We make field sprayers and sell them through dealers to growers and spraying contractors. They now ask for a battery-powered six-rotor spray drone for plots that are too wet, steep or small for a tractor.

1. It carries 22 L of spray liquid (22 kg). The filler opening is at least 60 mm wide, for pouring from a can.
2. It can hover for 10 minutes with a full tank on one set of batteries, and can spray the tank empty within that time.
3. It wets a strip at least 6 m wide from 2 m above the crop. The nozzles don't drip after shut-off.
4. It runs on two of the 22.2 V, 24 Ah packs that our dealers stock. Each is 205 x 66 x 86 mm and weighs 2.5 kg. The user changes them in the field without tools.
5. It weighs no more than 21.7 kg with batteries and an empty tank.
6. It spans no more than 2.8 m over the turning rotors. For the van it packs down to 1.15 x 1.15 m and 0.8 m high, without tools and with nothing taken off.
7. It can be set down on hard ground at 0.5 m/s with a full tank without bending anything.
8. It finds its line by satellite, keeps its height over the crop and sees obstacles ahead.
9. It lives outdoors in spray, dust and rain. Pesticide and liquid fertiliser run over it every working day.
10. A dealer can change a complete arm or a landing leg with hand tools.
11. We expect to sell 1,200 a year. It is a middle-priced machine: cost matters, but a failure in the season costs our dealers more.

---

**What has to be lifted**

The liquid is 22 kg and the packs are 5 kg. I size everything for 46.6 kg at take-off, because my sum of the pieces comes to 24.6 kg dry, above the 21.7 kg asked for. Each rotor then lifts 46.6 x 9.81 / 6 = 76 N.

The packs in series give 44.4 V x 24 Ah = 1,066 Wh, so a ten-minute hover may draw 6.4 kW at most. That settles the propeller. A disc of 762 mm needs about 630 W of ideal power for 76 N, or some 900 W at the shaft, and 6.1 kW from the packs for all six. With 610 mm propellers the power rises by a quarter to 7.6 kW, and the hover ends after 8.4 minutes. I put the motors 860 mm from the centre. Neighbouring discs then clear each other by 98 mm, and the span is 2 x (860 + 381) = 2,482 mm.

At 3,200 rpm the shaft needs 900 / 335 = 2.7 N m. The bought outrunner is rated at 3 N m, with 6 at peak, so it drives the propeller without a gearbox. That rating is only a tenth above an estimated load, so the winding's heat in a full hover has to be tested. I expect about 4,150 rpm at full throttle. That gives 1.7 times the hover thrust for 4.5 N m.

**Getting 2.5 m into a van**

The arms must fold. If they swing sideways, each outer arm is 542 mm long from its pin, but the next joint is only 394 mm away, so the arms would have to cross at different heights. Folding upward puts the pivot on top, and thrust then pulls on the latch below. I fold them downward, with the pivot 30 mm under the tube's axis. Thrust presses the upper parts of the joint's faces together and pulls on the pivot: 76 N x 466 mm over 52 mm is 0.7 kN in hover and 1.2 kN at full thrust. The latch on top only carries the arm's own weight on the ground.

The joint is two 45 mm blocks of 6061, each with a cuff that is bonded and riveted to its tube. The pivot is a 6 mm shoulder screw of class 12.9. Folded, the craft is about 1,020 mm across. The pivot stands 555 mm up, so the lamp at the arm's end clears level ground by 13 mm. The blades are turned inward first.

A heel on the tongue stops the folded arm, and its lever is only 7 mm. A push of 100 N at the motor puts 100 x 473 / 7 = 6.8 kN into the pivot. I expect the screw to yield at about 140 N. Arms must be lowered by hand and not leaned on. A bent screw can fail in flight, so a padded stop must meet the arm far below the pivot and, even when squeezed, keep the heel from touching; its reach has to be worked out.

**Arms and centre frame**

The tubes are phenolic laminate, 40 x 36 mm. Where they leave the frame they see 76 N x 706 mm = 54 N m, or 25 MPa in hover and 42 at full thrust. Aluminium tubes of that size would add about 1.6 kg. The price is stiffness: at roughly 8 GPa the motor rises some 25 mm in hover. Vibration has to be tested.

Each arm is pinched between two 62 mm saddles, sawn from one extrusion, which lie between two 3 mm laminate plates 50 mm apart. Four M4 screws draw the stack together. The plates are routed, as 1,200 a year doesn't call for a press tool. A hatch in the upper plate carries the electronics and opens the way to the distribution board. The motor's pod is milled from a hollow extrusion. A dowel through it into the tube sets the rotor upright. The blades are moulded in glass-filled nylon, one mould for each hand.

**Tank, batteries and legs**

The tank is the heavy load, so it hangs on the centre line under the frame. It is rotationally moulded in HDPE, 3.5 mm thick, and holds about 23.8 L to the lip. Blow moulding would need a dearer tool for the same shape. The neck's opening is 72 mm. The inserts sit in blind sockets, so no screw pierces the wall. Plates that bolt to them have slots for the tank's shrinkage.

The packs lie in a bent tray on the tank's roof. They slide in from behind, and two buckle straps hold them.

Tank, liquid and packs weigh about 29 kg. I carry them on two braces between the landing legs, so that on landing this weight doesn't pass through the frame. On average each clamp loads its brace with 70 N, which gives 70 x 131 / 335 = 27 MPa at rest, and somewhat more at the rear, where the packs lie. The hoops are 20 x 1.5 mm tube and the braces 19 x 1.5, both 6061, bent soft, welded and then aged. A 130 mm liner bonded inside each leg carries the bending past the weld.

**Spray and wiring**

Six nozzles at 0.4 L/min and 3 bar give 2.4 L/min, which empties 22 L in 9.2 minutes. The bought diaphragm pump is rated at 5 L/min and 4 bar. All the fans lie across the line of flight. From 2 m up, 110 degree tips cover 2 x (0.86 + 2 x tan 55) = 7.4 m. A diaphragm valve at each nozzle stops the drip.

Hoses run under the arms, and the power leads run inside them. When an arm folds, the centres of the joint's faces part by 44 mm, so the leads cross in a conduit and draw on a coil of slack in the outer tube. Rubber bungs keep the wet out of body and pod, and the space between them drains. The speed controllers are potted, with their leads soldered in.

**Building and repairing it**

The tank gets its pump, tray and legs first, and then the lower plate with board and hoses. The upper plate follows, with its saddle screws loose. Each arm is finished on the bench and pushed in until it meets its post. Hatch, canopy, propellers and packs come last.

To change an arm, the dealer takes off masts, canopy and hatch, unplugs the leads, pulls the hose, loosens four saddle screws and takes out the keeper screw. The two legs of a hoop aren't parallel, so once its tank clamps are open, a hoop comes off with its sockets. Holes in the upper plate let a driver reach their screws.

**Against the brief**

- Payload 22 L: met, about 23.8 L to the lip. Filler: met, 72 mm.
- Hover for 10 minutes: 1,066 / 6,100 gives 10.5 minutes on the full rated charge, with no reserve. To be tested. Ten minutes leave under 5%, so with a reserve it is missed. The flight controller must be set to land the craft when 10% is left, after 0.9 x 10.5 = 9.4 minutes; at 21.7 kg dry, ten minutes would leave 13%. It judges the charge by the packs' voltage, which the power module reports; the voltage under load that stands for 10% is to be tested. In work the tank empties and the mean power is about a third lower.
- Tank emptied in that time: 9.2 minutes by the nozzles' rating, to be tested.
- Strip of 6 m: 7.4 m by geometry. Rotor wash will change it, so to be tested, as is the drip.
- Dealers' packs, changed without tools: met in size, with 206 mm between the rails for 205 mm packs, and straps and plugs that open by hand. Their current isn't shown: hover draws 6,100 / 44.4 = 137 A and full throttle up to 380 A for seconds. Whether packs and protection allow that is a question to the buyer.
- Mass 21.7 kg: missed. I estimate 24.6 kg, without fold stops, fuse and feet. Lighter motors come first, as the six weigh 5.1 kg, but they must still be rated at 3 N m, of which hover takes 2.7; what they don't save of the 2.9 kg and the added parts is a question to the buyer.
- Span: met, 2,482 mm. Packed: met, about 1,020 mm across and 727 mm high, which leaves 65 mm a side for arms that the fold stops hold further out, and 73 mm for the feet.
- Landing at 0.5 m/s: missed as long as the hoops have no feet, and to be tested with them. I estimate 110 to 120 MPa at the legs' welds and 80 to 130 at the braces', about the lowest yield of a weld zone. That leaves no margin, so the hoops need rubber feet, whose give has to be worked out. At 1 m/s the gear bends and is replaced.
- Satellite line, height and obstacles: two receivers on masts, a terrain radar, and a camera and radar at the nose. To be tested in flight.
- Wet and chemicals: to be tested, first on the PC lens and the ASA canopy and shell. Solvents in pesticides can craze them, and then they need another plastic.
- Leg changed with hand tools: met. Arm: met only once its throttle lead has a plug at the board.
- Price: not costed.
- No failure in the season: not shown. Arms, fold joints and welds need fatigue tests before release.

Two more weak spots remain. The flight circuit has no fuse beyond the packs' own protection, and pulling a battery plug is the only way to isolate it. A main fuse must go between the packs; its rating has to be worked out from full throttle and the leads.

Not yet in the model that follows:

- Fold stop, fuse, feet, throttle plugs at the board: they hold up release.
- Lighter motors: they hold it up too, as do the buyer's answers on the packs' current and on the mass and hover time still missed.

design.py (build123d, millimetres) builds the pieces and their assembly, and ends with product, the parts list, where each made piece names the folder of its shop programs. Its other words: bodies: what moves as one, the first standing still; joins: how the copies of a body hold; joints: a tree, each at 0 in the pose drawn; stops: copies that meet at the end of a range; springs: their two ends; cables: drawn only; order: each copy with the way it comes from, and how far; show: about six seconds of the product at work; carries: the load of its use; yearly: how many are made in a year; spec: the ratings, loads, sizes and flows of such a product; drives: what moves each axis; tools: tool points with their payload; balances: it walks, flies, swims or balances; tolerances: datums, sizes and fits that matter, by piece. Part 1 of 4:

FILE: design.py
"""Six-rotor 22 L crop spraying drone with arms that fold downward."""
import functools
import math

from build123d import *


# ---------------------------------------------------------------- main sizes
ARMS = range(6)  # arm 1 points to +x, the others follow anticlockwise
ARM_Z = 585  # arm axes over the floor
ROTOR_R = 860  # centre to motor axis
FOLD_R = 394  # centre to the faces of the fold joint
ROTOR_ANGLES = (88, -84, -95, -90, 94, 88)  # each propeller against its arm
BLADE_SETS = (2, -1, -3, 1, 3, 0)  # how far its two blades stand folded toward each other
TUBE_D, TUBE_BORE = 40, 36
STOCK = 0.5  # on the faces of an extrusion that are machined
FOAM_T, FOAM_GAP = 3, 2  # closed-cell gaskets of canopy and filler: free, and squeezed by a third

# ---------------------------------------------------------------- centre frame, z from the arm axes
PLATE_T, PLATE_GAP = 3, 50
PLATE_FLAT, PLATE_REACH, PLATE_CORNER = 149, 155, 6  # between the arms, along the arms
HATCH_FLAT, HATCH_REACH, HATCH_PLAY = 88, 92, 0.5
PLATE_IN, PLATE_OUT = PLATE_GAP / 2, PLATE_GAP / 2 + PLATE_T
SADDLE_R, SADDLE_L, SADDLE_TOP, SADDLE_WALL, SADDLE_RIB = 123, 62, -7, 2, 7  # each arm is pinched between two long saddles
SADDLE_LEG, SADDLE_TOE, SADDLE_FOOT = 20.5, 27.5, 4.5  # half widths over the legs and over the feet, and the feet's thickness
SADDLE_X, SADDLE_Y, SADDLE_FIX = 24, 23, 12  # four screws draw plates and saddles together, and two hold each saddle to its plate
TUBE_START, TUBE_LEAD = 88, 0.8  # inner end of the arm, and its lead-in
ACCESS_D = 9  # lets a driver through the upper plate to the legs' screws
POST_AF, POST_Y = 5.5, 19  # hatch posts, which are also the arms' depth stops
POST_X = TUBE_START - POST_AF / 2
GROMMET, PLATE_GROMMET = (25, 19, 31, 2), (25, 21, 28, 1.6)  # hole, bore, flange and its thickness
LEAD_HOLE, LEAD_R, LEAD_ANGLES, HATCH_LEAD = GROMMET[0], 78, (90, 330), ((-47, 42), (47, -42))  # the leads' ways through floor and hatch
NUT_SHANK = 5.4  # hole for an M4 press nut
CLEAR = {3: 3.4, 4: 4.5, 5: 5.5}
PITCH = {3: 0.5, 4: 0.7, 5: 0.8}
BOOT_R, BOOT_WALL = 156, 2
BOOT_ROWS = ((0, 59, 51.4, 7, 2.5, 3), (18, 58, 50.4, 7, 2.5, 3), (38, 50, 46.5, 14, 12, 1), (58, 45, 44.4, 19, 19, 0), (76, 43.4, 43.2, 21, 21, 0))  # along, wide, high, upper and lower corner, lean
BOOT_LIP = (37.9, 9)  # bore and length of the lip, which is stretched 5 % over the tube

CANOPY_FLAT, CANOPY_REACH, CANOPY_RIM, CANOPY_WALL, CANOPY_DRAFT = 157, 165, FOAM_GAP - PLATE_IN, 2.5, 2
RIM_OUT, RIM_SEAL = 1, 5  # the lower plate stands out so far, and carries the canopy's gasket
DOME_TOP, DOME_EDGE = 60, (200, 14)  # the low shoulder: height in the middle, radius and height of its edge
CROWN_TOP, CROWN_EDGE, CROWN_RIM, CROWN_FOOT = 78, (200, 58.5), 71, 10  # the raised middle: a flatter dome between four conical banks
FLANK, BACK, VISOR = (215, -12, 321, 22), (0, -582, 700, 42), (0, -12, 112, 42)  # each bank: its centre, its radius at the crown's rim, and its slope
CROWN_CORNER, CROWN_CREASE, CROWN_ROOT, EAVE_ROUND, COLLAR_ROOT = 14, 4, 5, 6, 2
COLLAR_REACH, COLLAR_W, COLLAR_L, COLLAR_TOP, COLLAR_CORNER, COLLAR_DRAFT = 172, 88, 60, 37, 13, 3
NOTCH_W, NOTCH_TOP, NOTCH_LEAN = 55, PLATE_IN, 3
CANOPY_SCREW_Z, MAST_SCREW_Y, MAST_LEAD_Z = -3, 11, CANOPY_RIM + 2.3
MAST_FACES = (210, 330)
BRACKET_W, BRACKET_DROP, BRACKET_FOOT, BRACKET_T, BRACKET_SCREW_R = 30, 36, 17, 3.5, 142
SHELL_DEPTH, SHELL_WALL, SHELL_SLOPE = 12, 2, 25
SHELL_WELL, SHELL_WASHER = 12, (9, 3.2, 0.8)  # its screws hold nothing else, and bear on wide washers
SHELL_Z = -PLATE_OUT - SHELL_DEPTH
FOOT_W, FOOT_H, FOOT_T, FOOT_NOSE, MAST_OUT = 30, 20, 4, 12, 22
MAST_D, MAST_BORE, MAST_L = 6, 4, 140
MAST_PIN, GNSS_PIN_Z = (2, 12), -5  # cross pins keep each compass's heading
GNSS_D, GNSS_H = 54, 15

# ---------------------------------------------------------------- electronics
BOARD_R, BOARD_T, BOARD_POST, BOARD_HOLE, BOARD_SCREW_R, BOARD_SCREW_ANGLES = 58, 2, 10, 3.2, 52, (30, 150, 210, 330)
BOARD_Z = -PLATE_IN + BOARD_POST
XT60 = (16, 15.5, 8.2)  # arm socket: long, wide, high
XT60_R, XT60_PITCH, XT60_HOLE, MAIN_HOLE, PLUG_PRESS = 44, 7.2, 2.7, 5.4, 0.06
MAIN_D, ARM_LEAD_D, SIGNAL_D, LAMP_LEAD_D = 8.5, 4.5, 2.5, 1.4  # 6 AWG, 12 AWG, the throttle lead and a lamp wire, over their silicone
MAIN_PADS, SIGNAL_R, AUX_SOCKETS = ((-8, 47), (8, 47)), 27, ((-5, -49), (5, -49))
CONTROLLER, PAD_T = (72, 48, 17), 3
MODULES = {"Power module": ((0, -56), (54, 38, 14)), "Receiver": ((0, 57), (60, 42, 16)), "Bus hub": ((-62, 0), (30, 45, 12)), "Pump driver": ((61, 4), (34, 47, 24))}
# Every plug latches, and enters only the sockets of its own kind, which carry the same voltages on the same pins. The two 44.4 V leads are fast in their units.
GH, MICRO_FIT = (1.25, 2.6, 4, 2), (3, 6.9, 7, 7)  # JST GH and Molex Micro-Fit 3.0: pitch, thickness, length in the socket and out of it
PLUGS = {"Throttle plug": (GH, 8), "Receiver plug": (GH, 7), "Mast plug": (GH, 6), "Camera plug": (GH, 5), "Bus plug": (GH, 4), "Pulse plug": (GH, 3), "Supply plug": (MICRO_FIT, 4), "Pump plug": (MICRO_FIT, 2)}
PLUG_PLAY, PLUG_RIB, PLUG_SILO, PLUG_LATCH, PLUG_BARB, LEAD_BOOT = 0.05, 0.6, 2.5, (2.4, 0.7, 0.5), 0.45, (6, 4)  # the latch: width, gap and thickness
PORTS = {"Flight controller": {"throttle": ("Throttle plug", -28, 15), "left mast": ("Mast plug", -15, 15), "receiver": ("Receiver plug", 0, 15), "hub": ("Bus plug", -28, -5), "pump": ("Pulse plug", 28, 10),
                               "power": ("Supply plug", 0, -15), "meter": ("Pulse plug", 15, -15), "right mast": ("Mast plug", 28, -15)},
         "Power module": {"out": ("Supply plug", 0, 8)}, "Receiver": {"out": ("Receiver plug", 0, -10), "camera": ("Camera plug", -20, 0)},
         "Bus hub": {"out": ("Bus plug", 0, -10), "terrain": ("Bus plug", 7, 14), "obstacle": ("Bus plug", -7, 14)}, "Pump driver": {"speed": ("Pulse plug", 0, 8), "out": ("Pump plug", 0, 14)}}
FEEDS = {"Power module": (18, 0), "Pump driver": (-7, -14)}  # where the 44.4 V leads enter the lids
SOCKET_X, SOCKET_Y, SOCKET, SOCKET_EAR, POLE = 24, 122, (26, 26, 13), 17.5, 6
TEE_R, TEE_ARMS, TEE_REACH, TEE_D, TEE_LUG = 62, (5, 0, 1, 2, 3), 22.5, 14, 11  # standard push-in tees, which take an 8 mm tube 18.5 deep
NOSE_W, NOSE_Y, NOSE_FLANGE, NOSE_DROP, NOSE_T, NOSE_BEND, NOSE_SCREW = 100, -86, 26, 30, 1.52, 2, (43, -16)
NOSE_LEG_W, NOSE_NOTCH, NOSE_NOTCH_R = 72, 6, 1.5  # the hanging leg passes between the front arms' hoses, and the flange's ears stand back from the bend
CAMERA_X, RADAR_X, NOSE_EYE_Z, NOSE_PITCH = -19, 17, -17, 18
CAMERA, FRONT_RADAR = (28, 22, 18), (36, 22, 12)

# ---------------------------------------------------------------- fold joint, x from its faces
BLOCK, BLOCK_FLAT, FORK_L, TONGUE_L = 45, 31, 22, 19  # the two square blocks: across, between their chamfers, and long
BLOCK_Z = BLOCK / 2
CUFF_D, CUFF_END = 44, 54  # each runs on as a round cuff over its tube
CUFF_BORE, CUFF_FLOOR, CUFF_LEAD, HINGE_MOUTH = 40.2, 8, 0.5, 1  # the bonded socket, and the soft edge of the cable way
HINGE_RIVET_X, HINGE_RIVET_RISE = 45, 20  # a rivet on each side of each cuff, so many degrees over the level
HINGE_RIVET, HINGE_RIVET_HOLE, HINGE_RIVET_GRIP = (3.2, 6.7, 1.3, 4.6, 2), 3.3, 4.1  # body, head, its height, set end, mandrel
PIVOT, PIVOT_D, PIVOT_L, LUG_R, LUG_SLOPE = (-7, -30), 6, 30, 7, 45
PIVOT_BORE = PIVOT_D + 0.03  # room for the pivot screw's zinc flake
TONGUE_W, TONGUE_RIB, SIDE_WASHER, SLOT_PLAY, PIVOT_WASHER = 12, 13, (12, 6.4, 1.6), 0.4, (10, 5.3, 1)
SLOT_W = TONGUE_W + 2 * SIDE_WASHER[2] + SLOT_PLAY
HEEL_DROP, HEEL_GAP, LUG_LAND, FOLD_ANGLE = 8, 0.5, 2.5, 90  # the heel stops the folded arm on the floor of the fork's slot
LATCH_PIVOT, LATCH_PIN, LATCH_LIFT, EAR_R = (-9, 28), (4, 30), 13, 8
LATCH_TAIL, LATCH_NOSE, LATCH_TOP, LATCH_W = 12, 33, 6.5, 23
# The hook bears on the tooth level with the latch's pin, so that the arm's weight can't lift it; thrust presses the joint's faces together
TOOTH_TOP, TOOTH_RAMP, TOOTH_EDGE, HOOK_DROP, HOOK_PLAY, LATCH_PLAY, PIN_PRESS = 31, (8, 5), 0.8, 2.5, 0.2, 0.3, 0.03
SPRING_X, SPRING_D, SPRING_BORE, SPRING_WIRE, SPRING_SEAT, SPRING_L, SPRING_FREE = -16.5, 5.5, 7, 0.7, 21.7, 9.3, 12.5  # 10 N under the latch's tail, in seats wide enough for its swing
# Two bungs seal the tubes and grip the leads. Between them a corrugated conduit takes the leads across the joint, and slides in the tongue against their coiled slack
BUNG, BUNG_RS, BUNG_HOLES = (38, 10), (322, 678), ((3.6, -2), (-3.6, -2), (0, 4))
BUNG_WALLS, LEAD_GRIP = (5, 3), 0.2
CONDUIT_D, CONDUIT_RS, COIL_R, COIL_PITCH, COIL_TURNS, COIL_START = 13, (348, 520), 11, 56, 2, 545

# ---------------------------------------------------------------- pod, x from the motor axis
TUBE_END = 50
DECK_Z, DECK_T, DECK_D, DECK_W, DECK_BACK, POD_HEM = 26, 3, 96, 40, -168, 11
POD_ROOF, POD_WALL, POD_NECK, POD_EAR, POD_CORNER = 3.5, 2, 17, 9, 10  # the extruded section, and the radius of the milled inside corners
POD_POCKET_X, DECK_WINDOW, STRAP_SEAT = -133, 24, 13  # from here to the cradle the shell is milled out; the window under the motor
CRADLE_L, CRADLE_W, CRADLE_WAIST, CRADLE_EAR, CRADLE_CORNER, CLAMP_SLIT = 76, 64, 46, 12, 5, 1
CLAMP_SCREWS = [(x, y) for x in (-31, 31) for y in (-26.5, 26.5)]
MOTOR_SCREWS = [(x, y) for x in (-14, 14) for y in (-31, 31)]
PEG_X, PEG, PEG_Z = -27, (5, 8), 17  # a dowel enters the tube and sets the rotor's axis upright
STRAP_X, STRAP_Y, STRAP_W, STRAP_T, STRAP_EAR = -160, 26, 9, 2.5, 4
CAP_T, CAP_EAR, CAP_KEEL, STEM_BOSS, STEM_Z, STEM_PAD = 2.5, 6, -23, 20, -52, (58, 22, -30)
COVER_W, COVER_H, COVER_BACK, COVER_FRONT, COVER_NOSE, COVER_WALL = 38, 16, -166, -68, (-48.5, 11), 1.8
COVER_SCREWS = [(x, y) for x in (-158.5, -77) for y in (-10.5, 10.5)]
ENTRY_X, ENTRY_D = -144, 14  # where the leads pass deck and tube, under the controller's end
ENTRY_SEAL, ENTRY_FLANGE = (14.8, 12), (18, 2)  # one rubber plug seals both holes and grips each lead
ENTRY_LEADS = (((0, 3.2), ARM_LEAD_D), ((0, -3.2), ARM_LEAD_D), ((-4.3, 0), SIGNAL_D), ((4.3, 1.3), LAMP_LEAD_D), ((4.3, -1.3), LAMP_LEAD_D))
ESC_X, ESC, ESC_PLATE, ESC_PAD = -118, (70, 30, 11), (50, 30, 1.5), 1
ESC_PLATE_X = (ESC[0] - ESC_PLATE[0]) / 2
LENS_L, LENS_SPIGOT, LENS_WALL, LENS_FLUTES, LENS_RIVET = 19, 12, 2.4, 20, 7.5
LENS_PLAY, LENS_GROOVE, LENS_SEAL_Z, RIVET_D, RIVET_GRIP = 0.3, (33.6, 2), -2.7, 3, 4.8  # the groove is for an O-ring 33 x 1.5, squeezed 20 %
LENS_LEAD, LENS_ROUND = (0.5, 1.5), 1.5  # the tube's mouth leads the O-ring in at 18 degrees; radius inside the cup
# A bung shuts the lamp off from the tube. Next to it the tube drains, level or folded, by a hole under a notch in the lens; the rivet stands aside
LAMP_BUNG_Z, LAMP_BUNG, LENS_NOTCH, RIVET_ANGLE = -5, (31.5, 26.4, 2.5), 4, 45
LAMP_D, LAMP_T, LAMP_Z, LAMP_HOLE, LAMP_SCREWS, LAMP_PADS = 29, 1.6, 4, 2.4, ((0, -10.5), (0, 10.5)), 2.1
STEM_D, STEM_L, STEM_SPIGOT, STEM_THREAD, STEM_RELIEF, STEM_BORE, STEM_PORT, STEM_SCREW = 16, 110, (12, 14), (14, 1.5, 10), 3, (6, 70), 55, 7
BARB_SEAT, BARB_FLAT = 7, 9.525  # a milled flat for the barb's seal ring: from the axis, and wide
NOZZLE_L, VALVE_Z, VALVE_D, VALVE_REACH, NOZZLE_CAP = 43, -15, 26, 37, (26, 18)
TIE_RS, HOSE_DROOP_R, HOSE_D, FEED_D = (297, 485), 640, 6, 8
COUPLER = ((-56, 0, -82), 32)  # hose coupler: place and slope

# ---------------------------------------------------------------- motor, bought whole; z from the deck
BASE_D, BASE_FLOOR, BASE_RIM, VENTS = 94, 3, 9, 16
HUB_TUBE_D, HUB_TUBE_H, SHAFT_D, SHAFT_HEAD = 35, 28, 12, (19, 3)  # bearing tube, shaft, and the propeller's pilot
STATOR_D, STACK, STACK_Z, END_TURN, SLOTS, MAGNETS, AIR_GAP = 83, 18, 12, 2.5, 36, 42, 0.4
RING_D, RING_Z, RING_H = 93, 10.5, 20.5
BELL_D, BELL_TOP, BELL_WEB, BELL_SKIRT, BELL_BOSS, BELL_WINDOW = 96, 38, 2.5, 4, (42, 6.5), 8

# ---------------------------------------------------------------- propeller, z from the bell's top
BLADE_X, BLADE_SWING, EYE_R, EYE_T, NECK_L = 31, 100, 14, 9, 25
EYE_RIM, EYE_WEB, EYE_RUN_OUT = 3.4, 4.4, (18, 40)  # the eye is cored from both faces, and the pockets run out along the neck
HUB_T, HUB_END, HUB_Y, WASHER_T, BUSH_D, BUSH_BORE = 9, 12, 20, 0.5, 8, 5.2
WASHER_D, DAMPER_T, DAMPER_GAP = 20, 1, 0.8  # a rubber washer, squeezed 20 %, gives the blade its friction
BLADE_Z = HUB_T + WASHER_T + EYE_T / 2
HUB_H = HUB_T + EYE_T + 2 * WASHER_T + DAMPER_GAP
HUB_SCREWS = [(x, y) for x in (-6.5, 6.5) for y in (-15, 15)]
TIE_PLATE_W, TIE_PLATE_T, PILOT_PLAY = 22, 3.04, 0.05
# radius, leading edge, trailing edge, thickness, pitch in degrees, rise, thickness of the trailing edge
# The first rows are larger than the eye, which is trimmed out of them, so that its faces run out into the aerofoil without a step.
BLADE_EDGE, BLADE_CAMBER = 0.9, 0.03
ROOT_ROWS = ((15, 26, -20, 20, 0, 0, 18), (31, 21, -17, 14, 0, 0, 12.5), (44, 16, -15, 8.6, 0, 0, 7.6), (56, 13.7, -13.7, 5.5, 0, 0, 5.4), (68, 15.5, -17.5, 5.4, 7, 0.3, 3.4), (82, 19, -25, 5.2, 15, 1, 1.8))
BLADE_ROWS = ((108, 23, -34, 4.5, 19, 2.5), (140, 24, -37, 4.4, 17, 4), (200, 22, -33, 4, 12.5, 6),
              (260, 19, -28, 3.4, 10, 8), (320, 16, -23, 2.8, 8, 10), (352, 14, -19, 2.4, 7, 11), (371, 10, -16, 2, 7, 11.5), (381, 3, -14, 1.6, 7, 12))

# ---------------------------------------------------------------- landing gear, z from the floor
LEG_D, LEG_WALL, LEG_BEND = 20, 1.5, 65
LEG_TOP, LEG_CORNER = Vector(-116, -60, ARM_Z - PLATE_OUT), Vector(-314, -310, LEG_D / 2)
LEG_WAY = (LEG_CORNER - LEG_TOP).normalized()
LEG_LEAN = math.degrees(math.acos(-LEG_WAY.Z))
SLEEVE_D, SLEEVE_L, SLEEVE_BORE, LEG_START, LEG_BOLT = 27, 44, 20.24, 12, 30
FLANGE, FLANGE_X, CAST_DRAFT = (41, 52, 6), -4, 1.5
FLANGE_SCREWS = [(x, y) for x in (-18, 0) for y in (-19.5, 19.5)]
BRACE_D, BRACE_WALL, BRACE_X, BRACE_Z, BRACE_ANGLE, BRACE_BEND = 19, 1.5, 181, 270.5, 50, 50
BRACE_SHORT = 5.5  # it ends so far from the leg's axis, which leaves the ears of its cope thick enough to weld
LINER_D, LINER_BORE, LINER_L = 16.7, 13, 130  # a T6 tube, bedded in epoxy inside each leg after welding, carries the bending past the brace's weld
DRAIN_D = 3  # lets gas out of the tubes in welding, and water in use

# ---------------------------------------------------------------- tank, z from the floor
TANK_WALL, TANK_ROUND, TANK_BLEND, TANK_TOP, TANK_FLOOR = 3.5, 10, 24, 430, 185
CLAMP_X, CLAMP_Y, CLAMP_W, CLAMP_T, CLAMP_EAR, CLAMP_GAP = 163, 60, 22, 3, 5, 2
CLAMP_BORE, CLAMP_HOLE, CLAMP_WASHER, CLAMP_SCREW_X = BRACE_D + 0.2, 7, (12, 4.3, 1.6), 14  # for the coated brace; the wide hole lets each hoop stand 1.5 off its place
TANK_LEDGE = BRACE_Z + BRACE_D / 2 + CLAMP_T
# Level sections of the belly: height, half width, y of front, widest place and back, and how square the front and the back half are (2 is an ellipse). It holds 23.8 L to the lip.
TANK_ROWS = ((TANK_FLOOR, 134, -51, 42, 164, 2.8, 3.2), (220, 162, -96, 25, 185, 2.6, 3), (255, 183, -131, 5, 199, 2.4, 2.8), (290, 193, -156, -5, 207, 2.4, 2.7),
             (325, 196, -170, -5, 209, 2.5, 2.7), (360, 193, -169, 0, 207, 2.8, 2.6), (395, 181, -155, 10, 200, 3.4, 2.6), (TANK_TOP, 157, -128, 20, 187, 4.8, 2.8))
LEDGE_X, LEDGE_ROOT, PUMP_SEAT, PUMP_LEAN = 150, 4, (-103, 234), 45  # the recesses that sit on the braces, and the flat for the pump
NECK_D, NECK_TOP, NECK_TILT, NECK_THREAD, NECK_BEND, NECK_SLOPE, NECK_RUN, NECK_BORE, NECK_ROOT = 90, Vector(0, -226, 449), 20, 24, 60, 45, 125, 72, 8
AIRWAY_D, AIRWAY_Y, AIRWAY_RISE = 40, -90, 3  # a ridge that leads the air from under the roof to the filler
FILLER_D, FILLER_H, FILLER_WALL, FILLER_RIBS = 106, 22, 2.5, 24
GASKET_T, GASKET_GAP = 2, 1.6  # in the nozzle: free, and squeezed 20 %
FILLER_PITCH, FILLER_TURNS, THREAD_START, THREAD_PLAY, FILLER_RELIEF = 5, 2, -6, 0.6, (1.5, 7.5)
THREAD_H, THREAD_FLANK, THREAD_CREST, THREAD_ROOT = 2.5, 15, 1.4, 1.6  # trapezoidal; crest of the neck's rib, root of the cap's groove
FILLER_BORE = NECK_D + 2 * (THREAD_H + THREAD_PLAY)
VENT_X, VENT_D, VENT_STEM, VENT_SINK = -32, 18, 6, 0.6
SPOUT_Y, SPOUT_D, SPOUT_L, SPOUT_FLANGE, SPOUT_HOLE, SPOUT_THREAD = 20, 42, 20, (50, 4), 34, (27, 2, 20)
SEAL_BORE, SEAL_L, SEAL_PLAY, SEAL_GROOVE = 30, 7, 0.2, (26.6, 2.65)  # for an O-ring 26 x 2, squeezed 15 %
OUTLET_D, OUTLET_H, OUTLET_RELIEF, OUTLET_BORE, OUTLET_TAP, OUTLET_THREAD = 44, 10, 3, 11.8, 10, (13.16, 1.337)  # G1/4
OUTLET_PILOT, OUTLET_LEAD, STRAINER_D, STRAINER_L = 2, 0.5, 16, 40
OUTLET_END = -SPOUT_THREAD[2] - OUTLET_PILOT
# The inserts are heat-set in blind sockets of the unbroken wall, as the shop's rotational mould can't hold them
INSERT_D, INSERT_L, INSERT_HEAD, INSERT_PROUD, INSERT_DEPTH, INSERT_PRESS = 10, 10, 12, 2, 10.5, 0.04
SHRINK_SLOT, SHRINK_PLAY, SHRINK_SCATTER = 5, 1, 0.025  # slots over the inserts: width, least travel, and its share of their distance from the middle
TRAY_T, TRAY_BEND, TRAY_LIP, TRAY_STOP_W, TRAY_PLAY, TRAY_BACK = 1.52, 2, 20, 70, 0.5, 166
TRAY_SCREWS, TRAY_WINDOW, GRIP_PAD, GRIP_X = ((-88, 26), (88, 26), (-78, 157), (78, 157)), (70, 40), (24, 120, 4), 66
SEAT_X, SEAT_Y, SEAT = 54, -42, (84, 28, 2)
SPARE_INSERTS, BROW_AT, BROW_LEAN = ((-92, -82), (92, -82), (-92, -4), (92, -4)), (48, -134, 424.5), 40  # on the top, and on its rounded front edge
BATTERY, BATTERY_YS = (205, 66, 86), (47, 113)
BELT_X, BELT_W, BELT_T = 52, 20, 1.5
TRAY_Z = TANK_TOP + INSERT_PROUD
BATTERY_Z = TRAY_Z + TRAY_T + GRIP_PAD[2]
PUMP_PLATE, PUMP_INSERTS, PUMP_FEET, PUMP_AXIS = (90, 66, 3.42), (38, 25), (27, 12), 24
PUMP_L, PUMP_MOTOR, PUMP_HEAD, PUMP_PORT = 110, (42, 52), (44, 46, 26), (33, 42)
METER_AT, METER_EAR, METER_AXIS = (-68, 66), 22, 14
RADAR_AT, RADAR, RADAR_EAR = (50, 90), (62, 52, 14), 37

UP, DOWN = (Align.CENTER, Align.CENTER, Align.MIN), (Align.CENTER, Align.CENTER, Align.MAX)
STANDING, HANGING = (Align.CENTER, Align.MIN), (Align.CENTER, Align.MAX)
X, Y, Z = Vector(1, 0, 0), Vector(0, 1, 0), Vector(0, 0, 1)


# ================================================================ shared features
def sin(a):
    return math.sin(math.radians(a))


def cos(a):
    return math.cos(math.radians(a))


def tan(a):
    return math.tan(math.radians(a))


def polar(r, angle, side=0):
    """A point r out along a heading, and side to the left of it."""
    return r * cos(angle) - side * sin(angle), r * sin(angle) + side * cos(angle)


def facing(point, way=Z):
    return Location(Plane(Vector(point), z_dir=Vector(way)))


def spot(place, *point):
    return (place * Pos(*point)).position


def heading(place, way=Z):
    return spot(place, *way) - place.position


def turned(*profile):
    """A solid of revolution about z, from (radius, z) points."""
    with BuildPart() as solid:
        with BuildSketch(Plane.XZ):
            Polygon(*profile, align=None)
        revolve(axis=Axis.Z)
    return solid.part


def ring(outer, inner, height):
    with BuildPart() as solid:
        with BuildSketch():
            Circle(outer / 2)
            Circle(inner / 2, mode=Mode.SUBTRACT)
        extrude(amount=height)
    return solid.part


def pin(point, way, d, length, draft=0, mode=Mode.ADD):
    """A round boss or core that narrows by its draft as it runs along way from a point, or from each of a list."""
    with Locations(*(facing(p, way) for p in (point if isinstance(point, list) else [point]))):
        if draft:
            Cone(d / 2, d / 2 - length * tan(draft), length, align=UP, mode=mode)
        else:
            Cylinder(d / 2, length, align=UP, mode=mode)


def level(points, z):
    return [(x, y, z) for x, y in points]


def hole(point, way, d, depth):
    return {"at": tuple(Vector(point)), "along": tuple(Vector(way)), "d": d, "depth": depth}


def tapped(point, way, m, thread, depth=None):
    return {**hole(point, way, m - PITCH[m], depth or thread + 3 * PITCH[m]), "tap": m, "tap_depth": thread}


def reamed(point, way, d, depth):
    return {**hole(point, way, round(d - 0.2, 1), depth), "ream": d}


def drill(holes):
    """Cuts holes with their drill points; threads stand at their major diameter."""
    cutters = []
    for h in holes:
        r, wide = h["d"] / 2, h.get("ream", h["d"]) / 2
        mouth = [(h["tap"] / 2, 0), (h["tap"] / 2, h["tap_depth"]), (r, h["tap_depth"])] if "tap" in h else [(wide, 0)]
        cutters.append(facing(h["at"], h["along"]) * turned((0, 0), *mouth, (wide, h["depth"]), (0, h["depth"] + r / tan(59))))
    add(cutters, mode=Mode.SUBTRACT)


def frame_outline(flat, reach, corner):
    """Twelve sides: six between the arms and six across them."""
    with BuildSketch() as outline:
        RegularPolygon(flat, 6, major_radius=False)
        RegularPolygon(reach, 6, major_radius=False, rotation=30, mode=Mode.INTERSECT)
        fillet(outline.vertices(), corner)
    return outline.sketch


def mirrored(half):
    """A whole outline from the points of its right half."""
    return [*half, *((-x, y) for x, y in reversed(half))]


def rounded(*corners):
    """An outline from its corners; a third number rounds that corner."""
    with BuildSketch() as outline:
        Polygon(*(corner[:2] for corner in corners), align=None)
        for x, y, r in (corner for corner in corners if len(corner) == 3):
            fillet(outline.vertices().sort_by_distance((x, y))[0], r)
    return outline.sketch


# ================================================================ places that several pieces share
CENTRE = Pos(0, 0, ARM_Z)
FACES = (30, 90, 150, 210, 330)  # the canopy's sides that carry a bracket
LEG_FEET = [Pos(sx * LEG_TOP.X, sy * LEG_TOP.Y, LEG_TOP.Z) * Rot(0, 0, math.degrees(math.atan2(sy * LEG_WAY.Y, sx * LEG_WAY.X))) for sx, sy in ((1, 1), (1, -1), (-1, -1), (-1, 1))]
LEG_SCREWS = [tuple(spot(foot, x, y))[:2] for foot in LEG_FEET for x, y in FLANGE_SCREWS]
SADDLE_SCREWS = [polar(SADDLE_R + a * SADDLE_X, 60 * i, b * SADDLE_Y) for i in ARMS for a in (-1, 1) for b in (-1, 1)]
SADDLE_FIXES = {s: [polar(SADDLE_R + a * SADDLE_FIX, 60 * i, a * s * SADDLE_Y) for i in ARMS for a in (-1, 1)] for s in (-1, 1)}
POSTS = [polar(POST_X, 60 * i, POST_Y) for i in ARMS]
KEEPERS = SHELL_SCREWS = [polar(SADDLE_R, 60 * i) for i in ARMS]
BRACKET_SCREWS = [polar(BRACKET_SCREW_R, a, s * 9) for a in FACES for s in (-1, 1)]
BOARD_SCREWS = [polar(BOARD_SCREW_R, a) for a in BOARD_SCREW_ANGLES]
LEAD_HOLES = [polar(LEAD_R, a) for a in LEAD_ANGLES]
TEE_SCREWS = [polar(TEE_R - TEE_LUG, 60 * i) for i in TEE_ARMS]
SOCKET_SCREWS = [(a * SOCKET_X + b * SOCKET_EAR, SOCKET_Y) for a in (-1, 1) for b in (-1, 1)]
NOSE_SCREWS = [(s * NOSE_SCREW[0], NOSE_Y + NOSE_SCREW[1]) for s in (-1, 1)]
WALL = Pos(CANOPY_FLAT - (CANOPY_SCREW_Z - CANOPY_RIM) * tan(CANOPY_DRAFT), 0, CANOPY_SCREW_Z) * Rot(0, -CANOPY_DRAFT, 0)  # on the canopy's side, x outward
WALL_SCREWS = [Rot(0, 0, a) * WALL * Pos(0, y, 0) for a in FACES for y in ((-MAST_SCREW_Y, MAST_SCREW_Y) if a in MAST_FACES else (0,))]


# ================================================================ centre frame
LOWER_PLATE_HOLES = {NUT_SHANK: SADDLE_SCREWS, CLEAR[4]: LEG_SCREWS, CLEAR[3]: POSTS + BOARD_SCREWS + SHELL_SCREWS + SADDLE_FIXES[1], LEAD_HOLE: LEAD_HOLES}
UPPER_PLATE_HOLES = {CLEAR[4]: SADDLE_SCREWS, CLEAR[3]: BRACKET_SCREWS + KEEPERS + SADDLE_FIXES[-1], ACCESS_D: LEG_SCREWS}
HATCH_HOLES = {CLEAR[3]: POSTS, LEAD_HOLE: HATCH_LEAD}


def plate(outline, holes, window=None):
    with BuildPart() as sheet:
        with BuildSketch():
            add(outline)
            if window:
                add(window, mode=Mode.SUBTRACT)
            for d, places in holes.items():
                with Locations(*places):
                    Circle(d / 2, mode=Mode.SUBTRACT)
        extrude(amount=PLATE_T)
    return sheet.part


def rim_outline(inset):
    """The canopy's rim with its six collars."""
    with BuildSketch() as outline:
        add(frame_outline(CANOPY_FLAT - inset, CANOPY_REACH - RIM_SEAL, PLATE_CORNER))
        with PolarLocations(COLLAR_REACH - COLLAR_L / 2, 6):
            RectangleRounded(COLLAR_L - 2 * inset, COLLAR_W - 2 * inset, COLLAR_CORNER - inset)
        fillet([v for v in outline.vertices() if all(edge.geom_type == GeomType.LINE for edge in outline.edges() if edge.distance_to(v) < 1e-4)], 3)
    return outline.sketch


def make_lower_plate():
    return plate(rim_outline(-RIM_OUT), LOWER_PLATE_HOLES)


def make_canopy_gasket():
    """Runs from one boot to the next, across x"""
    port = NOTCH_W / 2 + (NOTCH_TOP + PLATE_IN) * tan(NOTCH_LEAN) - 0.5
    with BuildPart() as gasket:
        with BuildSketch():
            add(rim_outline(-RIM_OUT), rotation=30)
            add(rim_outline(RIM_SEAL - RIM_OUT), rotation=30, mode=Mode.SUBTRACT)
            Polygon((2 * port, 0), polar(2 * COLLAR_REACH, -30, port), polar(2 * COLLAR_REACH, 30, -port), align=None, mode=Mode.INTERSECT)
        extrude(amount=FOAM_T, dir=Z)
    return gasket.part


def make_upper_plate():
    return plate(frame_outline(PLATE_FLAT, PLATE_REACH, PLATE_CORNER), UPPER_PLATE_HOLES, frame_outline(HATCH_FLAT, HATCH_REACH, PLATE_CORNER))


def make_hatch_plate():
    return plate(frame_outline(HATCH_FLAT - HATCH_PLAY, HATCH_REACH - HATCH_PLAY, PLATE_CORNER), HATCH_HOLES)


SADDLE_HOLES = [*(hole((a * SADDLE_X, b * SADDLE_Y, -PLATE_IN), Z, CLEAR[4], SADDLE_FOOT + 1) for a in (-1, 1) for b in (-1, 1)),
                *(tapped((s * SADDLE_FIX, s * SADDLE_Y, -PLATE_IN), Z, 3, SADDLE_FOOT + 1) for s in (-1, 1)), tapped((0, 0, -PLATE_IN), Z, 3, PLATE_IN - TUBE_D / 2 + 1)]


def saddle_section():
    """(y, z) about the tube's axis: a shell on two legs with feet, and a rib under its middle."""
    foot = SADDLE_FOOT - PLATE_IN
    with BuildSketch() as bays:
        with Locations((0, -PLATE_IN)):
            Rectangle(2 * (SADDLE_LEG - SADDLE_WALL), PLATE_IN + SADDLE_TOP, align=STANDING)
            Rectangle(SADDLE_RIB, PLATE_IN, align=STANDING, mode=Mode.SUBTRACT)
        Circle(TUBE_D / 2 + SADDLE_WALL, mode=Mode.SUBTRACT)
        fillet([v for v in bays.vertices() if v.Y > 1 - PLATE_IN], 1)
    with BuildSketch() as section:
        Polygon(*mirrored([(SADDLE_TOE, -PLATE_IN), (SADDLE_TOE, foot), (SADDLE_LEG, foot), (SADDLE_LEG, SADDLE_TOP)]), align=None)
        add(bays.sketch, mode=Mode.SUBTRACT)
        Circle(TUBE_D / 2, mode=Mode.SUBTRACT)
    return section.sketch


def make_root_saddle():
    """Half of an arm clamp"""
    with BuildPart() as saddle:
        with BuildSketch(Plane.YZ):
            add(saddle_section())
        extrude(amount=SADDLE_L / 2, both=True)
        drill(SADDLE_HOLES)
    return saddle.part


def boot_form(inset):
    """Straight where the canopy's port squeezes it on to the lower plate, and narrowing from there; x points down."""
    sections = []
    for along, wide, high, upper, lower, lean in BOOT_ROWS:
        x, y = high / 2 - inset, wide / 2 - inset
        with BuildSketch(Plane.XY.offset(along)) as section:
            Polygon((-x, x * tan(lean) - y), (x, -y - x * tan(lean)), (x, y + x * tan(lean)), (-x, y - x * tan(lean)), align=None)
            fillet(section.vertices().group_by(Axis.X)[0], upper - inset)
            fillet(section.vertices().group_by(Axis.X)[-1], lower - inset)
        sections.append(section.sketch.face())
    with BuildPart() as form:
        loft(sections[:2], ruled=True)
        loft(sections[1:])
    return form.part


def make_root_boot():
    """Flares from the round tube to the square port of the canopy."""
    (bore, lip), throat, end = BOOT_LIP, BOOT_ROWS[-2][0], BOOT_ROWS[-1][0]
    with BuildPart() as boot:
        add(boot_form(0))
        add(boot_form(BOOT_WALL).split(Plane.XY.offset(throat), Keep.BOTTOM), mode=Mode.SUBTRACT)
        add(turned((0, 0), (TUBE_D / 2 + 0.5, 0), (TUBE_D / 2 + 0.5, throat), (bore / 2, end - lip), (bore / 2, end), (0, end)), mode=Mode.SUBTRACT)
    return boot.part


def dome(top, edge, low, inset):
    with BuildPart() as solid:
        with BuildSketch(Plane.YZ):
            with BuildLine():
                arc = TangentArc((0, top - inset), (-edge[0], edge[1] - 1.05 * inset), tangent=(-1, 0))
                Polyline(arc @ 1, (-edge[0], low), (0, low), arc @ 0)
            make_face()
        revolve(axis=Axis.Z)
    return solid.part


def bank(x, y, r, slope, inset):
    """The cone whose side is one bank of the crown."""
    radii = (r - inset / cos(slope) + (CROWN_RIM - z) * tan(slope) for z in (CROWN_FOOT, CROWN_TOP + 1))
    return Pos(x, y, CROWN_FOOT) * Solid.make_cone(*radii, CROWN_TOP + 1 - CROWN_FOOT).rotate(Axis.Z, -90 if y < -r / 2 else 90)


def canopy_crown(inset):
    """Square at the back, bowed at the flanks, and ending in a half-round visor in front."""
    with BuildPart() as crown:
        add(dome(CROWN_TOP, CROWN_EDGE, CROWN_FOOT, inset))
        for sizes in (FLANK, (-FLANK[0], *FLANK[1:]), BACK):
            add(bank(*sizes, inset), mode=Mode.INTERSECT)
        with BuildPart(mode=Mode.INTERSECT):
            add(bank(*VISOR, inset))
            with Locations(VISOR[:2]):
                Box(2 * COLLAR_REACH, 2 * COLLAR_REACH, 2 * CROWN_TOP, align=(Align.CENTER, Align.MIN, Align.MIN))
        fillet([e for e in crown.edges() if CROWN_FOOT + 1 < e.center().Z < DOME_TOP and abs(e.center().X) > 1], CROWN_CORNER - inset)
        fillet([e for e in crown.edges() if e.center().Z > DOME_TOP and abs(e.center().Z - (e @ 0).Z) < CROWN_CREASE and abs((e @ 0).Z - (e @ 1).Z) < CROWN_CREASE], CROWN_CREASE - inset)
    return crown.part


@functools.cache
def canopy_form(inset):
    """The canopy as a solid, or with an inset the room under it."""
    with BuildPart() as collar:
        with BuildSketch(Plane.XY.offset(CANOPY_RIM)):
            with Locations((COLLAR_REACH - COLLAR_L / 2, 0)):
                RectangleRounded(COLLAR_L - 2 * inset, COLLAR_W - 2 * inset, COLLAR_CORNER - inset)
        extrude(amount=COLLAR_TOP - inset - CANOPY_RIM, taper=COLLAR_DRAFT)
        fillet(collar.edges().group_by(Axis.Z)[-1], 5 - inset)
    with BuildPart() as form:
        add(dome(DOME_TOP, DOME_EDGE, CANOPY_RIM - 5, inset))
        add(canopy_crown(inset))
        fillet(form.edges(Select.NEW), CROWN_ROOT + inset)
        with BuildSketch(Plane.XY.offset(CANOPY_RIM)):
            add(frame_outline(CANOPY_FLAT - inset, CANOPY_REACH - inset, 10 - inset))
        extrude(amount=CROWN_TOP - CANOPY_RIM + 1, taper=CANOPY_DRAFT, mode=Mode.INTERSECT)
        fillet([e for e in form.edges(Select.NEW) if e.bounding_box().min.Z > 0], EAVE_ROUND - inset)
        with PolarLocations(0, 6):
            add(collar.part)
        fillet([e for e in form.edges(Select.NEW) if e.center().Z > CANOPY_RIM + 1], COLLAR_ROOT + inset)
    return form.part


CANOPY_HOLES = [hole(spot(at, 1, 0, 0), heading(at, -X), CLEAR[3], CANOPY_WALL + 2) for at in WALL_SCREWS]


def canopy_ports():
    """The six openings that the arms leave by, and a notch under each mast for its lead."""
    lean = (NOTCH_TOP - CANOPY_RIM + 1) * tan(NOTCH_LEAN)
    with BuildPart() as ports:
        for i in ARMS:
            with BuildSketch(Plane.YZ.rotated((0, 0, 60 * i)).offset(PLATE_FLAT)) as port:
                Polygon(*mirrored([(NOTCH_W / 2 + lean, CANOPY_RIM - 1), (NOTCH_W / 2, NOTCH_TOP)]), align=None)
                fillet(port.vertices().group_by(Axis.Y)[-1], 7)
        for face in MAST_FACES:
            with BuildSketch(Plane.YZ.rotated((0, 0, face)).offset(PLATE_FLAT)):
                Polygon(*mirrored([(3, CANOPY_RIM - 1), (2, MAST_LEAD_Z + 1.5)]), align=None)
        extrude(amount=COLLAR_L)
    return ports.part


def make_canopy(machined=True):
    with BuildPart() as canopy:
        add(canopy_form(0))
        add(canopy_form(CANOPY_WALL), mode=Mode.SUBTRACT)
        add(canopy_ports(), mode=Mode.SUBTRACT)
        if machined:
            drill(CANOPY_HOLES)
    return canopy.part


def bracket_section():
    """(radius, z): an angle whose leg leans with the canopy's wall."""
    face = lambda z: CANOPY_FLAT - CANOPY_WALL - 0.02 - (z - CANOPY_RIM) * tan(CANOPY_DRAFT)
    top, low = PLATE_IN, PLATE_IN - BRACKET_DROP
    back = face(top) - BRACKET_FOOT
    return [(back, top), (back, top - BRACKET_T), (face(top) - BRACKET_T - 1.5, top - BRACKET_T), (face(top) - BRACKET_T, top - BRACKET_T - 1.5), (face(low) - BRACKET_T, low), (face(low), low), (face(top), top)]


BRACKET_HOLES = [*(tapped((BRACKET_SCREW_R, y, PLATE_IN), -Z, 3, BRACKET_T + 1) for y in (-9, 9)),
                 *(tapped(spot(WALL, -CANOPY_WALL, y, 0), heading(WALL, -X), 3, BRACKET_T + 1.2) for y in (-MAST_SCREW_Y, 0, MAST_SCREW_Y))]


def make_canopy_bracket():
    """Hangs under the upper plate"""
    with BuildPart() as bracket:
        with BuildSketch(Plane.XZ):
            Polygon(*bracket_section(), align=None)
        extrude(amount=BRACKET_W / 2, both=True)
        drill(BRACKET_HOLES)
    return bracket.part


def shell_form(inset):
    with BuildPart() as form:
        with BuildSketch(Plane.XY.offset(-PLATE_OUT)):
            add(frame_outline(PLATE_FLAT - inset / cos(SHELL_SLOPE), PLATE_REACH - inset / cos(SHELL_SLOPE), 14 - inset))
        extrude(amount=-(SHELL_DEPTH - inset), taper=SHELL_SLOPE)
        fillet(form.edges().group_by(Axis.Z)[0], 4 - inset)
    return form.part


def make_lower_shell():
    """A tray under the lower plate that carries tees, sockets and sensors"""
    wells, bosses = level(SHELL_SCREWS, SHELL_Z), level(TEE_SCREWS + SOCKET_SCREWS + NOSE_SCREWS, SHELL_Z)
    with BuildPart() as shell:
        add(shell_form(0))
        add(shell_form(SHELL_WALL), mode=Mode.SUBTRACT)
        pin(wells, Z, SHELL_WELL + 2 * SHELL_WALL, SHELL_DEPTH, 5)
        pin(bosses, Z, 6.5, 9, 1)  # for tapping screws
        fillet(shell.edges().filter_by(GeomType.CIRCLE).filter_by(lambda e: e.is_closed and abs(e.center().Z - SHELL_Z - SHELL_WALL) < 0.01), SHELL_WALL / 2)
        pin(wells, Z, SHELL_WELL, SHELL_DEPTH - SHELL_WALL, 5, Mode.SUBTRACT)
        pin(wells, Z, CLEAR[3], SHELL_DEPTH, mode=Mode.SUBTRACT)
        pin(bosses, Z, 2.3, 9, mode=Mode.SUBTRACT)
        pin(level(LEAD_HOLES, SHELL_Z), Z, LEAD_HOLE, SHELL_WALL, mode=Mode.SUBTRACT)
        with BuildSketch(Plane.XY.offset(SHELL_Z)):  # windows for the leg sockets
            with Locations(*(Pos(0, 0, -LEG_TOP.Z) * foot * Pos(FLANGE_X + 20, 0) for foot in LEG_FEET)):
                RectangleRounded(FLANGE[0] + 44, FLANGE[1] + 4, 6)
        extrude(amount=SHELL_DEPTH, taper=1, mode=Mode.SUBTRACT)
    return shell.part


FOOT_SECTION = [(y, -x) for x, y in mirrored([(FOOT_W / 2, 0), (FOOT_W / 2, FOOT_T), (FOOT_NOSE / 2, FOOT_T), (FOOT_NOSE / 2 - 2, FOOT_T + 3), (FOOT_NOSE / 2 - 2, MAST_OUT - 7), (FOOT_NOSE / 2, MAST_OUT - 4), (FOOT_NOSE / 2, MAST_OUT + 3), (3, MAST_OUT + 7)])]
FOOT_HOLES = [hole((MAST_OUT, 0, FOOT_H / 2), -Z, MAST_D + 0.1, FOOT_H + 1), hole((MAST_OUT, FOOT_NOSE / 2, 0), -Y, MAST_PIN[0], FOOT_NOSE + 1),
              *(hole((FOOT_T, y, 0), -X, CLEAR[3], FOOT_T + 1) for y in (-MAST_SCREW_Y, MAST_SCREW_Y))]


def make_mast_foot():
    with BuildPart() as foot:
        with BuildSketch():
            Polygon(*FOOT_SECTION, align=None)
        extrude(amount=FOOT_H / 2, both=True)
        drill(FOOT_HOLES)
    return foot.part


MAST_HOLES = [hole((0, MAST_D / 2, z), -Y, MAST_PIN[0], MAST_D + 1) for z in (FOOT_H / 2, MAST_L + GNSS_PIN_Z)]


def make_mast():
    with BuildPart() as mast:
        add(ring(MAST_D, MAST_BORE, MAST_L))
        drill(MAST_HOLES)
    return mast.part


def make_controller_pad():
    """Damping foam under the flight controller"""
    with BuildPart() as pad:
        with BuildSketch():
            RectangleRounded(CONTROLLER[0] - 4, CONTROLLER[1] - 4, 4)
        extrude(amount=PAD_T)
    return pad.part


def board_outline():
    with BuildSketch() as outline:
        RegularPolygon(BOARD_R, 12, major_radius=False, rotation=15)
    return outline.sketch


def make_distribution_board():
    """Feeds the six arms and carries their throttle signals"""
    with BuildPart() as board:
        with BuildSketch():
            add(board_outline())
            with Locations(*BOARD_SCREWS):
                Circle(BOARD_HOLE / 2, mode=Mode.SUBTRACT)
            with Locations(*MAIN_PADS):
                Circle(MAIN_HOLE / 2, mode=Mode.SUBTRACT)
            with Locations(*(polar(XT60_R - 1, 60 * i, s * XT60_PITCH / 2) for i in ARMS for s in (-1, 1))):
                Circle(XT60_HOLE / 2, mode=Mode.SUBTRACT)
        extrude(amount=BOARD_T)
    return board.part


# ================================================================ arm tubes and fold joint
INNER_TUBE = (TUBE_START, FOLD_R - CUFF_FLOOR)
OUTER_TUBE = (FOLD_R + CUFF_FLOOR, ROTOR_R + TUBE_END)
TUBE_WALL = (TUBE_D - TUBE_BORE) / 2
RIVET_WAYS = [Vector(0, s * cos(HINGE_RIVET_RISE), sin(HINGE_RIVET_RISE)) for s in (-1, 1)]


def rivet_holes(x, d):
    return [hole(x * X + way * d / 2, -way, HINGE_RIVET_HOLE, TUBE_WALL + 1) for way in RIVET_WAYS]


INNER_TUBE_HOLES = [hole((SADDLE_R - INNER_TUBE[0], 0, TUBE_D / 2), -Z, CLEAR[3], TUBE_WALL + 1), *rivet_holes(FOLD_R - HINGE_RIVET_X - INNER_TUBE[0], TUBE_D)]
OUTER_TUBE_HOLES = [hole((ROTOR_R + ENTRY_X - OUTER_TUBE[0], 0, TUBE_D / 2), -Z, ENTRY_D, TUBE_WALL + 2),
                    hole((ROTOR_R + PEG_X - OUTER_TUBE[0], 0, TUBE_D / 2), -Z, PEG[0] + 0.1, TUBE_WALL + 1),
                    hole((BUNG_RS[1] - DRAIN_D / 2 - OUTER_TUBE[0], 0, -TUBE_D / 2), Z, DRAIN_D, TUBE_WALL + 1),
                    hole((OUTER_TUBE[1] - OUTER_TUBE[0] + LAMP_BUNG_Z - DRAIN_D / 2, 0, -TUBE_D / 2), Z, DRAIN_D, TUBE_WALL + 1),
                    hole((OUTER_TUBE[1] - OUTER_TUBE[0] - LENS_RIVET, *polar(TUBE_D / 2, RIVET_ANGLE - 90)), (0, *polar(1, RIVET_ANGLE + 90)), RIVET_D + 0.1, TUBE_WALL + 1),
                    *rivet_holes(FOLD_R + HINGE_RIVET_X - OUTER_TUBE[0], TUBE_D)]

def arm_tube(wall, holes):
    """From the (x, radius) points of its wall."""
    with BuildPart() as tube:
        with BuildSketch():
            Polygon(*wall, align=None)
        revolve(axis=Axis.X)
        drill(holes)
    return tube.part


def make_inner_tube():
    long, r, bore = INNER_TUBE[1] - INNER_TUBE[0], TUBE_D / 2, TUBE_BORE / 2
    return arm_tube([(0, bore), (long, bore), (long, r), (TUBE_LEAD, r), (0, r - TUBE_LEAD)], INNER_TUBE_HOLES)


def make_outer_tube():
    long, r, bore = OUTER_TUBE[1] - OUTER_TUBE[0], TUBE_D / 2, TUBE_BORE / 2
    return arm_tube([(0, bore), (long - LENS_LEAD[1], bore), (long, bore + LENS_LEAD[0]), (long, r), (0, r)], OUTER_TUBE_HOLES)


def make_tube_bung():
    """A cup that is pushed in bottom first"""
    r, long, (web, wall) = BUNG[0] / 2, BUNG[1], BUNG_WALLS
    with BuildPart() as bung:
        add(turned((0, 0), (r - 1.5, 0), (r - 0.2, 2), (r, long), (r - wall, long), (r - wall - 0.5, web), (0, web)))
        for (y, z), d in zip(BUNG_HOLES, (ARM_LEAD_D, ARM_LEAD_D, SIGNAL_D)):
            pin((-z, y, 0), Z, d - LEAD_GRIP, web, mode=Mode.SUBTRACT)
    return bung.part


def block_section():
    with BuildSketch() as section:
        Rectangle(BLOCK, BLOCK)
        chamfer(section.vertices(), (BLOCK - BLOCK_FLAT) / 2)
    return section.sketch


def hinge_body(way, length):
    """A square block and its cuff, with the tube's socket and the cable way."""
    r, socket, bore = CUFF_D / 2, CUFF_BORE / 2, TUBE_BORE / 2
    with BuildPart() as body:
        with BuildSketch(Plane.YZ):
            add(block_section())
        extrude(amount=length, dir=way * X)
        with Locations(facing((0, 0, 0), way * X)):
            add(turned((0, 0), (r, 0), (r, CUFF_END - CUFF_LEAD), (r - CUFF_LEAD, CUFF_END), (0, CUFF_END)))
            add(turned((0, 0), (bore + HINGE_MOUTH, 0), (bore, HINGE_MOUTH), (bore, CUFF_FLOOR), (socket, CUFF_FLOOR), (socket, CUFF_END - CUFF_LEAD), (socket + CUFF_LEAD, CUFF_END), (0, CUFF_END)), mode=Mode.SUBTRACT)
    return body.part


# The side views of lugs and tooth, (x, z), each clockwise from the block and back to it.
CHEEK_TIP, EAR_TIP = PIVOT[1] + PIVOT[0] * tan(LUG_SLOPE) - LUG_R / cos(LUG_SLOPE), LATCH_PIVOT[1] + EAR_R / cos(LUG_SLOPE)
HEEL_X, HEEL_Z = PIVOT[0] + PIVOT[1] + BLOCK_Z, PIVOT[1] - HEEL_DROP
CHEEK = [(0, -BLOCK_Z), (0, CHEEK_TIP, LUG_R), (-FORK_L, CHEEK_TIP + FORK_L * tan(LUG_SLOPE)), (-FORK_L, -BLOCK_Z)]
EAR = [(-FORK_L, BLOCK_Z), (-FORK_L, EAR_TIP - (FORK_L + LATCH_PIVOT[0]) * tan(LUG_SLOPE)), (LATCH_PIVOT[0], EAR_TIP, EAR_R), (0, EAR_TIP + LATCH_PIVOT[0] * tan(LUG_SLOPE)), (0, BLOCK_Z)]
LUG = [(TONGUE_L, -BLOCK_Z), (TONGUE_L, -BLOCK_Z - LUG_LAND), (-2, HEEL_Z, LUG_R), (HEEL_X, HEEL_Z, 1), (HEEL_X, -BLOCK_Z - HEEL_GAP, PIVOT[0] - HEEL_X), (0, -BLOCK_Z - HEEL_GAP), (0, -BLOCK_Z)]
TOOTH = [(0, BLOCK_Z), (0, TOOTH_TOP - TOOTH_RAMP[1]), (TOOTH_RAMP[0], TOOTH_TOP), (TONGUE_L - TOOTH_EDGE, TOOTH_TOP), (TONGUE_L, TOOTH_TOP - TOOTH_EDGE), (TONGUE_L, BLOCK_Z)]
EAR_GAP = LATCH_W + 2 * LATCH_PLAY
FORK_BORE = reamed((PIVOT[0], -BLOCK_FLAT / 2, PIVOT[1]), Y, PIVOT_BORE, BLOCK_FLAT + 1.5)
EAR_BORE = reamed((LATCH_PIVOT[0], -BLOCK_FLAT / 2, LATCH_PIVOT[1]), Y, LATCH_PIN[0] - PIN_PRESS, BLOCK_FLAT + 1.5)
TONGUE_BORE = reamed((PIVOT[0], -TONGUE_W / 2, PIVOT[1]), Y, PIVOT_BORE, TONGUE_W + 2)
FORK_HOLES, TONGUE_HOLES = rivet_holes(-HINGE_RIVET_X, CUFF_D), rivet_holes(HINGE_RIVET_X, CUFF_D)


def make_hinge_fork():
    """The inner half: two cheeks for the pivot below, two ears for the latch above."""
    with BuildPart() as fork:
        add(hinge_body(-1, FORK_L))
        for corners, gap in ((CHEEK, SLOT_W), (EAR, EAR_GAP)):
            with BuildSketch(Plane.XZ) as side:
                add(rounded(*corners))
            extrude(amount=BLOCK_FLAT / 2, both=True)
            extrude(side.sketch, amount=gap / 2, both=True, mode=Mode.SUBTRACT)
        pin((SPRING_X, 0, SPRING_SEAT), Z, SPRING_BORE, BLOCK_Z - SPRING_SEAT, mode=Mode.SUBTRACT)
        drill([FORK_BORE, EAR_BORE, *FORK_HOLES])
    return fork.part


def make_hinge_tongue():
    """The outer half: a tongue whose heel stops the fold, and the tooth that the latch rides up and hooks over."""
    with BuildPart() as tongue:
        add(hinge_body(1, TONGUE_L))
        for corners, wide in ((LUG, TONGUE_RIB), (TOOTH, LATCH_W)):
            with BuildSketch(Plane.XZ):
                add(rounded(*corners))
            extrude(amount=wide / 2, both=True)
        with Locations(*((0, s * (TONGUE_W + TONGUE_RIB) / 2, PIVOT[1]) for s in (-1, 1))):  # the flanks that run between the washers
            Box(BLOCK, TONGUE_RIB, BLOCK, align=(Align.MAX, Align.CENTER, Align.CENTER), mode=Mode.SUBTRACT)
        drill([TONGUE_BORE, *TONGUE_HOLES])
    return tongue.part


LATCH_HOLES = [hole((0, LATCH_W / 2, 0), -Y, LATCH_PIN[0] + 0.1, LATCH_W + 1),
               hole((SPRING_X - LATCH_PIVOT[0], 0, BLOCK_Z - LATCH_PIVOT[1]), Z, SPRING_BORE, SPRING_SEAT + SPRING_L - BLOCK_Z - (SPRING_BORE - SPRING_D) / 2 / tan(59))]  # the drill's point centres the spring


def latch_section():
    """(x, z) about its pin. Shut, it stands on the foot before the pin; lifted, on the end of its tail."""
    floor, face, hook = BLOCK_Z - LATCH_PIVOT[1], -LATCH_PIVOT[0], TONGUE_L - LATCH_PIVOT[0] + HOOK_PLAY
    tail, roof = (floor + LATCH_TAIL * sin(LATCH_LIFT)) / cos(LATCH_LIFT), TOOTH_TOP - LATCH_PIVOT[1] + LATCH_PLAY
    return rounded((-LATCH_TAIL, LATCH_TOP, 1), (-LATCH_TAIL, tail), (0, floor + LATCH_PLAY), (face - 4, floor), (face - 1.5, floor), (face - 1.5, roof - TOOTH_RAMP[1], 1),
                   (face + TOOTH_RAMP[0] - 1, roof, 3), (hook, roof, 0.8), (hook, -HOOK_DROP, 0.5), (LATCH_NOSE, -HOOK_DROP, 2), (LATCH_NOSE, LATCH_TOP, 1))


def make_fold_latch():
    """The nose hooks over the tooth; a thumb on the tail lifts it, once the arm's weight is taken."""
    with BuildPart() as latch:
        with BuildSketch(Plane.XZ):
            add(latch_section())
        extrude(amount=LATCH_W / 2, both=True)
        drill(LATCH_HOLES)
    return latch.part


def make_latch_spring():
    return ring(SPRING_D, SPRING_D - 2 * SPRING_WIRE, SPRING_L)


# ================================================================ pod
POD_HOLES = {"clamp screws": [tapped((x, y, CLAMP_SLIT), Z, 4, POD_EAR + 1.5) for x, y in CLAMP_SCREWS],
             "strap screws": [tapped((STRAP_X, s * STRAP_Y, CLAMP_SLIT), Z, 3, POD_EAR + 1) for s in (-1, 1)]}
DECK_HOLES = {"window": [hole((0, 0, DECK_Z), -Z, DECK_WINDOW, DECK_Z - POD_HEM - 4.5)], "way for the leads": [hole((ENTRY_X, 0, DECK_Z), -Z, ENTRY_D, DECK_Z - POD_HEM - 7)],
              "motor screws": [hole((x, y, DECK_Z), -Z, CLEAR[4], DECK_T + 1) for x, y in MOTOR_SCREWS],
              "cover screws": [tapped((x, y, DECK_Z), -Z, 3, POD_ROOF + 1.2, POD_ROOF + 2) for x, y in COVER_SCREWS],
              "dowel": [reamed((PEG_X, 0, DECK_Z), -Z, PEG[0] - PIN_PRESS, DECK_Z - PEG_Z)]}


def pod_section():
    """(y, z): the deck, on two webs and a shell that sits on the tube and runs out in two ears."""
    under, ear, ears, deck = DECK_Z - DECK_T, CLAMP_SLIT + POD_EAR, CRADLE_W + 2 * STOCK, DECK_D + 2 * STOCK
    with BuildSketch() as voids:
        with Locations((0, DECK_Z - POD_ROOF)):
            Rectangle(DECK_W - 2 * POD_WALL, DECK_Z - POD_ROOF - POD_HEM, align=HANGING)
            Rectangle(POD_NECK, DECK_Z, align=HANGING, mode=Mode.SUBTRACT)
        Circle(TUBE_D / 2 + POD_WALL, mode=Mode.SUBTRACT)
        fillet(voids.vertices(), 1)
    with BuildSketch() as section:
        Polygon(*mirrored([(ears / 2, CLAMP_SLIT), (ears / 2, ear), (DECK_W / 2, ear), (DECK_W / 2, under), (deck / 2, under), (deck / 2, DECK_Z)]), align=None)
        add(voids.sketch, mode=Mode.SUBTRACT)
        Circle(TUBE_D / 2, mode=Mode.SUBTRACT)
    return section.sketch


def deck_outline():
    with BuildSketch() as outline:
        Circle(DECK_D / 2)
        Rectangle(-DECK_BACK, DECK_W, align=(Align.MAX, Align.CENTER))
        fillet([v for v in outline.vertices() if DECK_BACK + 1 < v.X < 0], POD_CORNER)
    return outline.sketch


def cradle_outline():
    """Four ears, and a waist that lets a driver at the motor's screws."""
    with BuildSketch() as outline:
        RectangleRounded(CRADLE_L, CRADLE_W, CRADLE_CORNER)
        with GridLocations(0, CRADLE_WAIST + 2 * POD_CORNER, 1, 2):
            SlotOverall(CRADLE_L - 2 * CRADLE_EAR, 2 * POD_CORNER, mode=Mode.SUBTRACT)
    return outline.sketch


def strap_seat_outline():
    with BuildSketch() as outline:
        with Locations((DECK_BACK + STRAP_SEAT / 2, 0)):
            RectangleRounded(STRAP_SEAT, CRADLE_W - 2, CRADLE_CORNER)
    return outline.sketch


def pod_pocket_outline():
    with BuildSketch() as outline:
        with Locations(((POD_POCKET_X - CRADLE_L / 2) / 2, 0)):
            RectangleRounded(-POD_POCKET_X - CRADLE_L / 2, DECK_W - 2 * POD_WALL, POD_CORNER)
    return outline.sketch
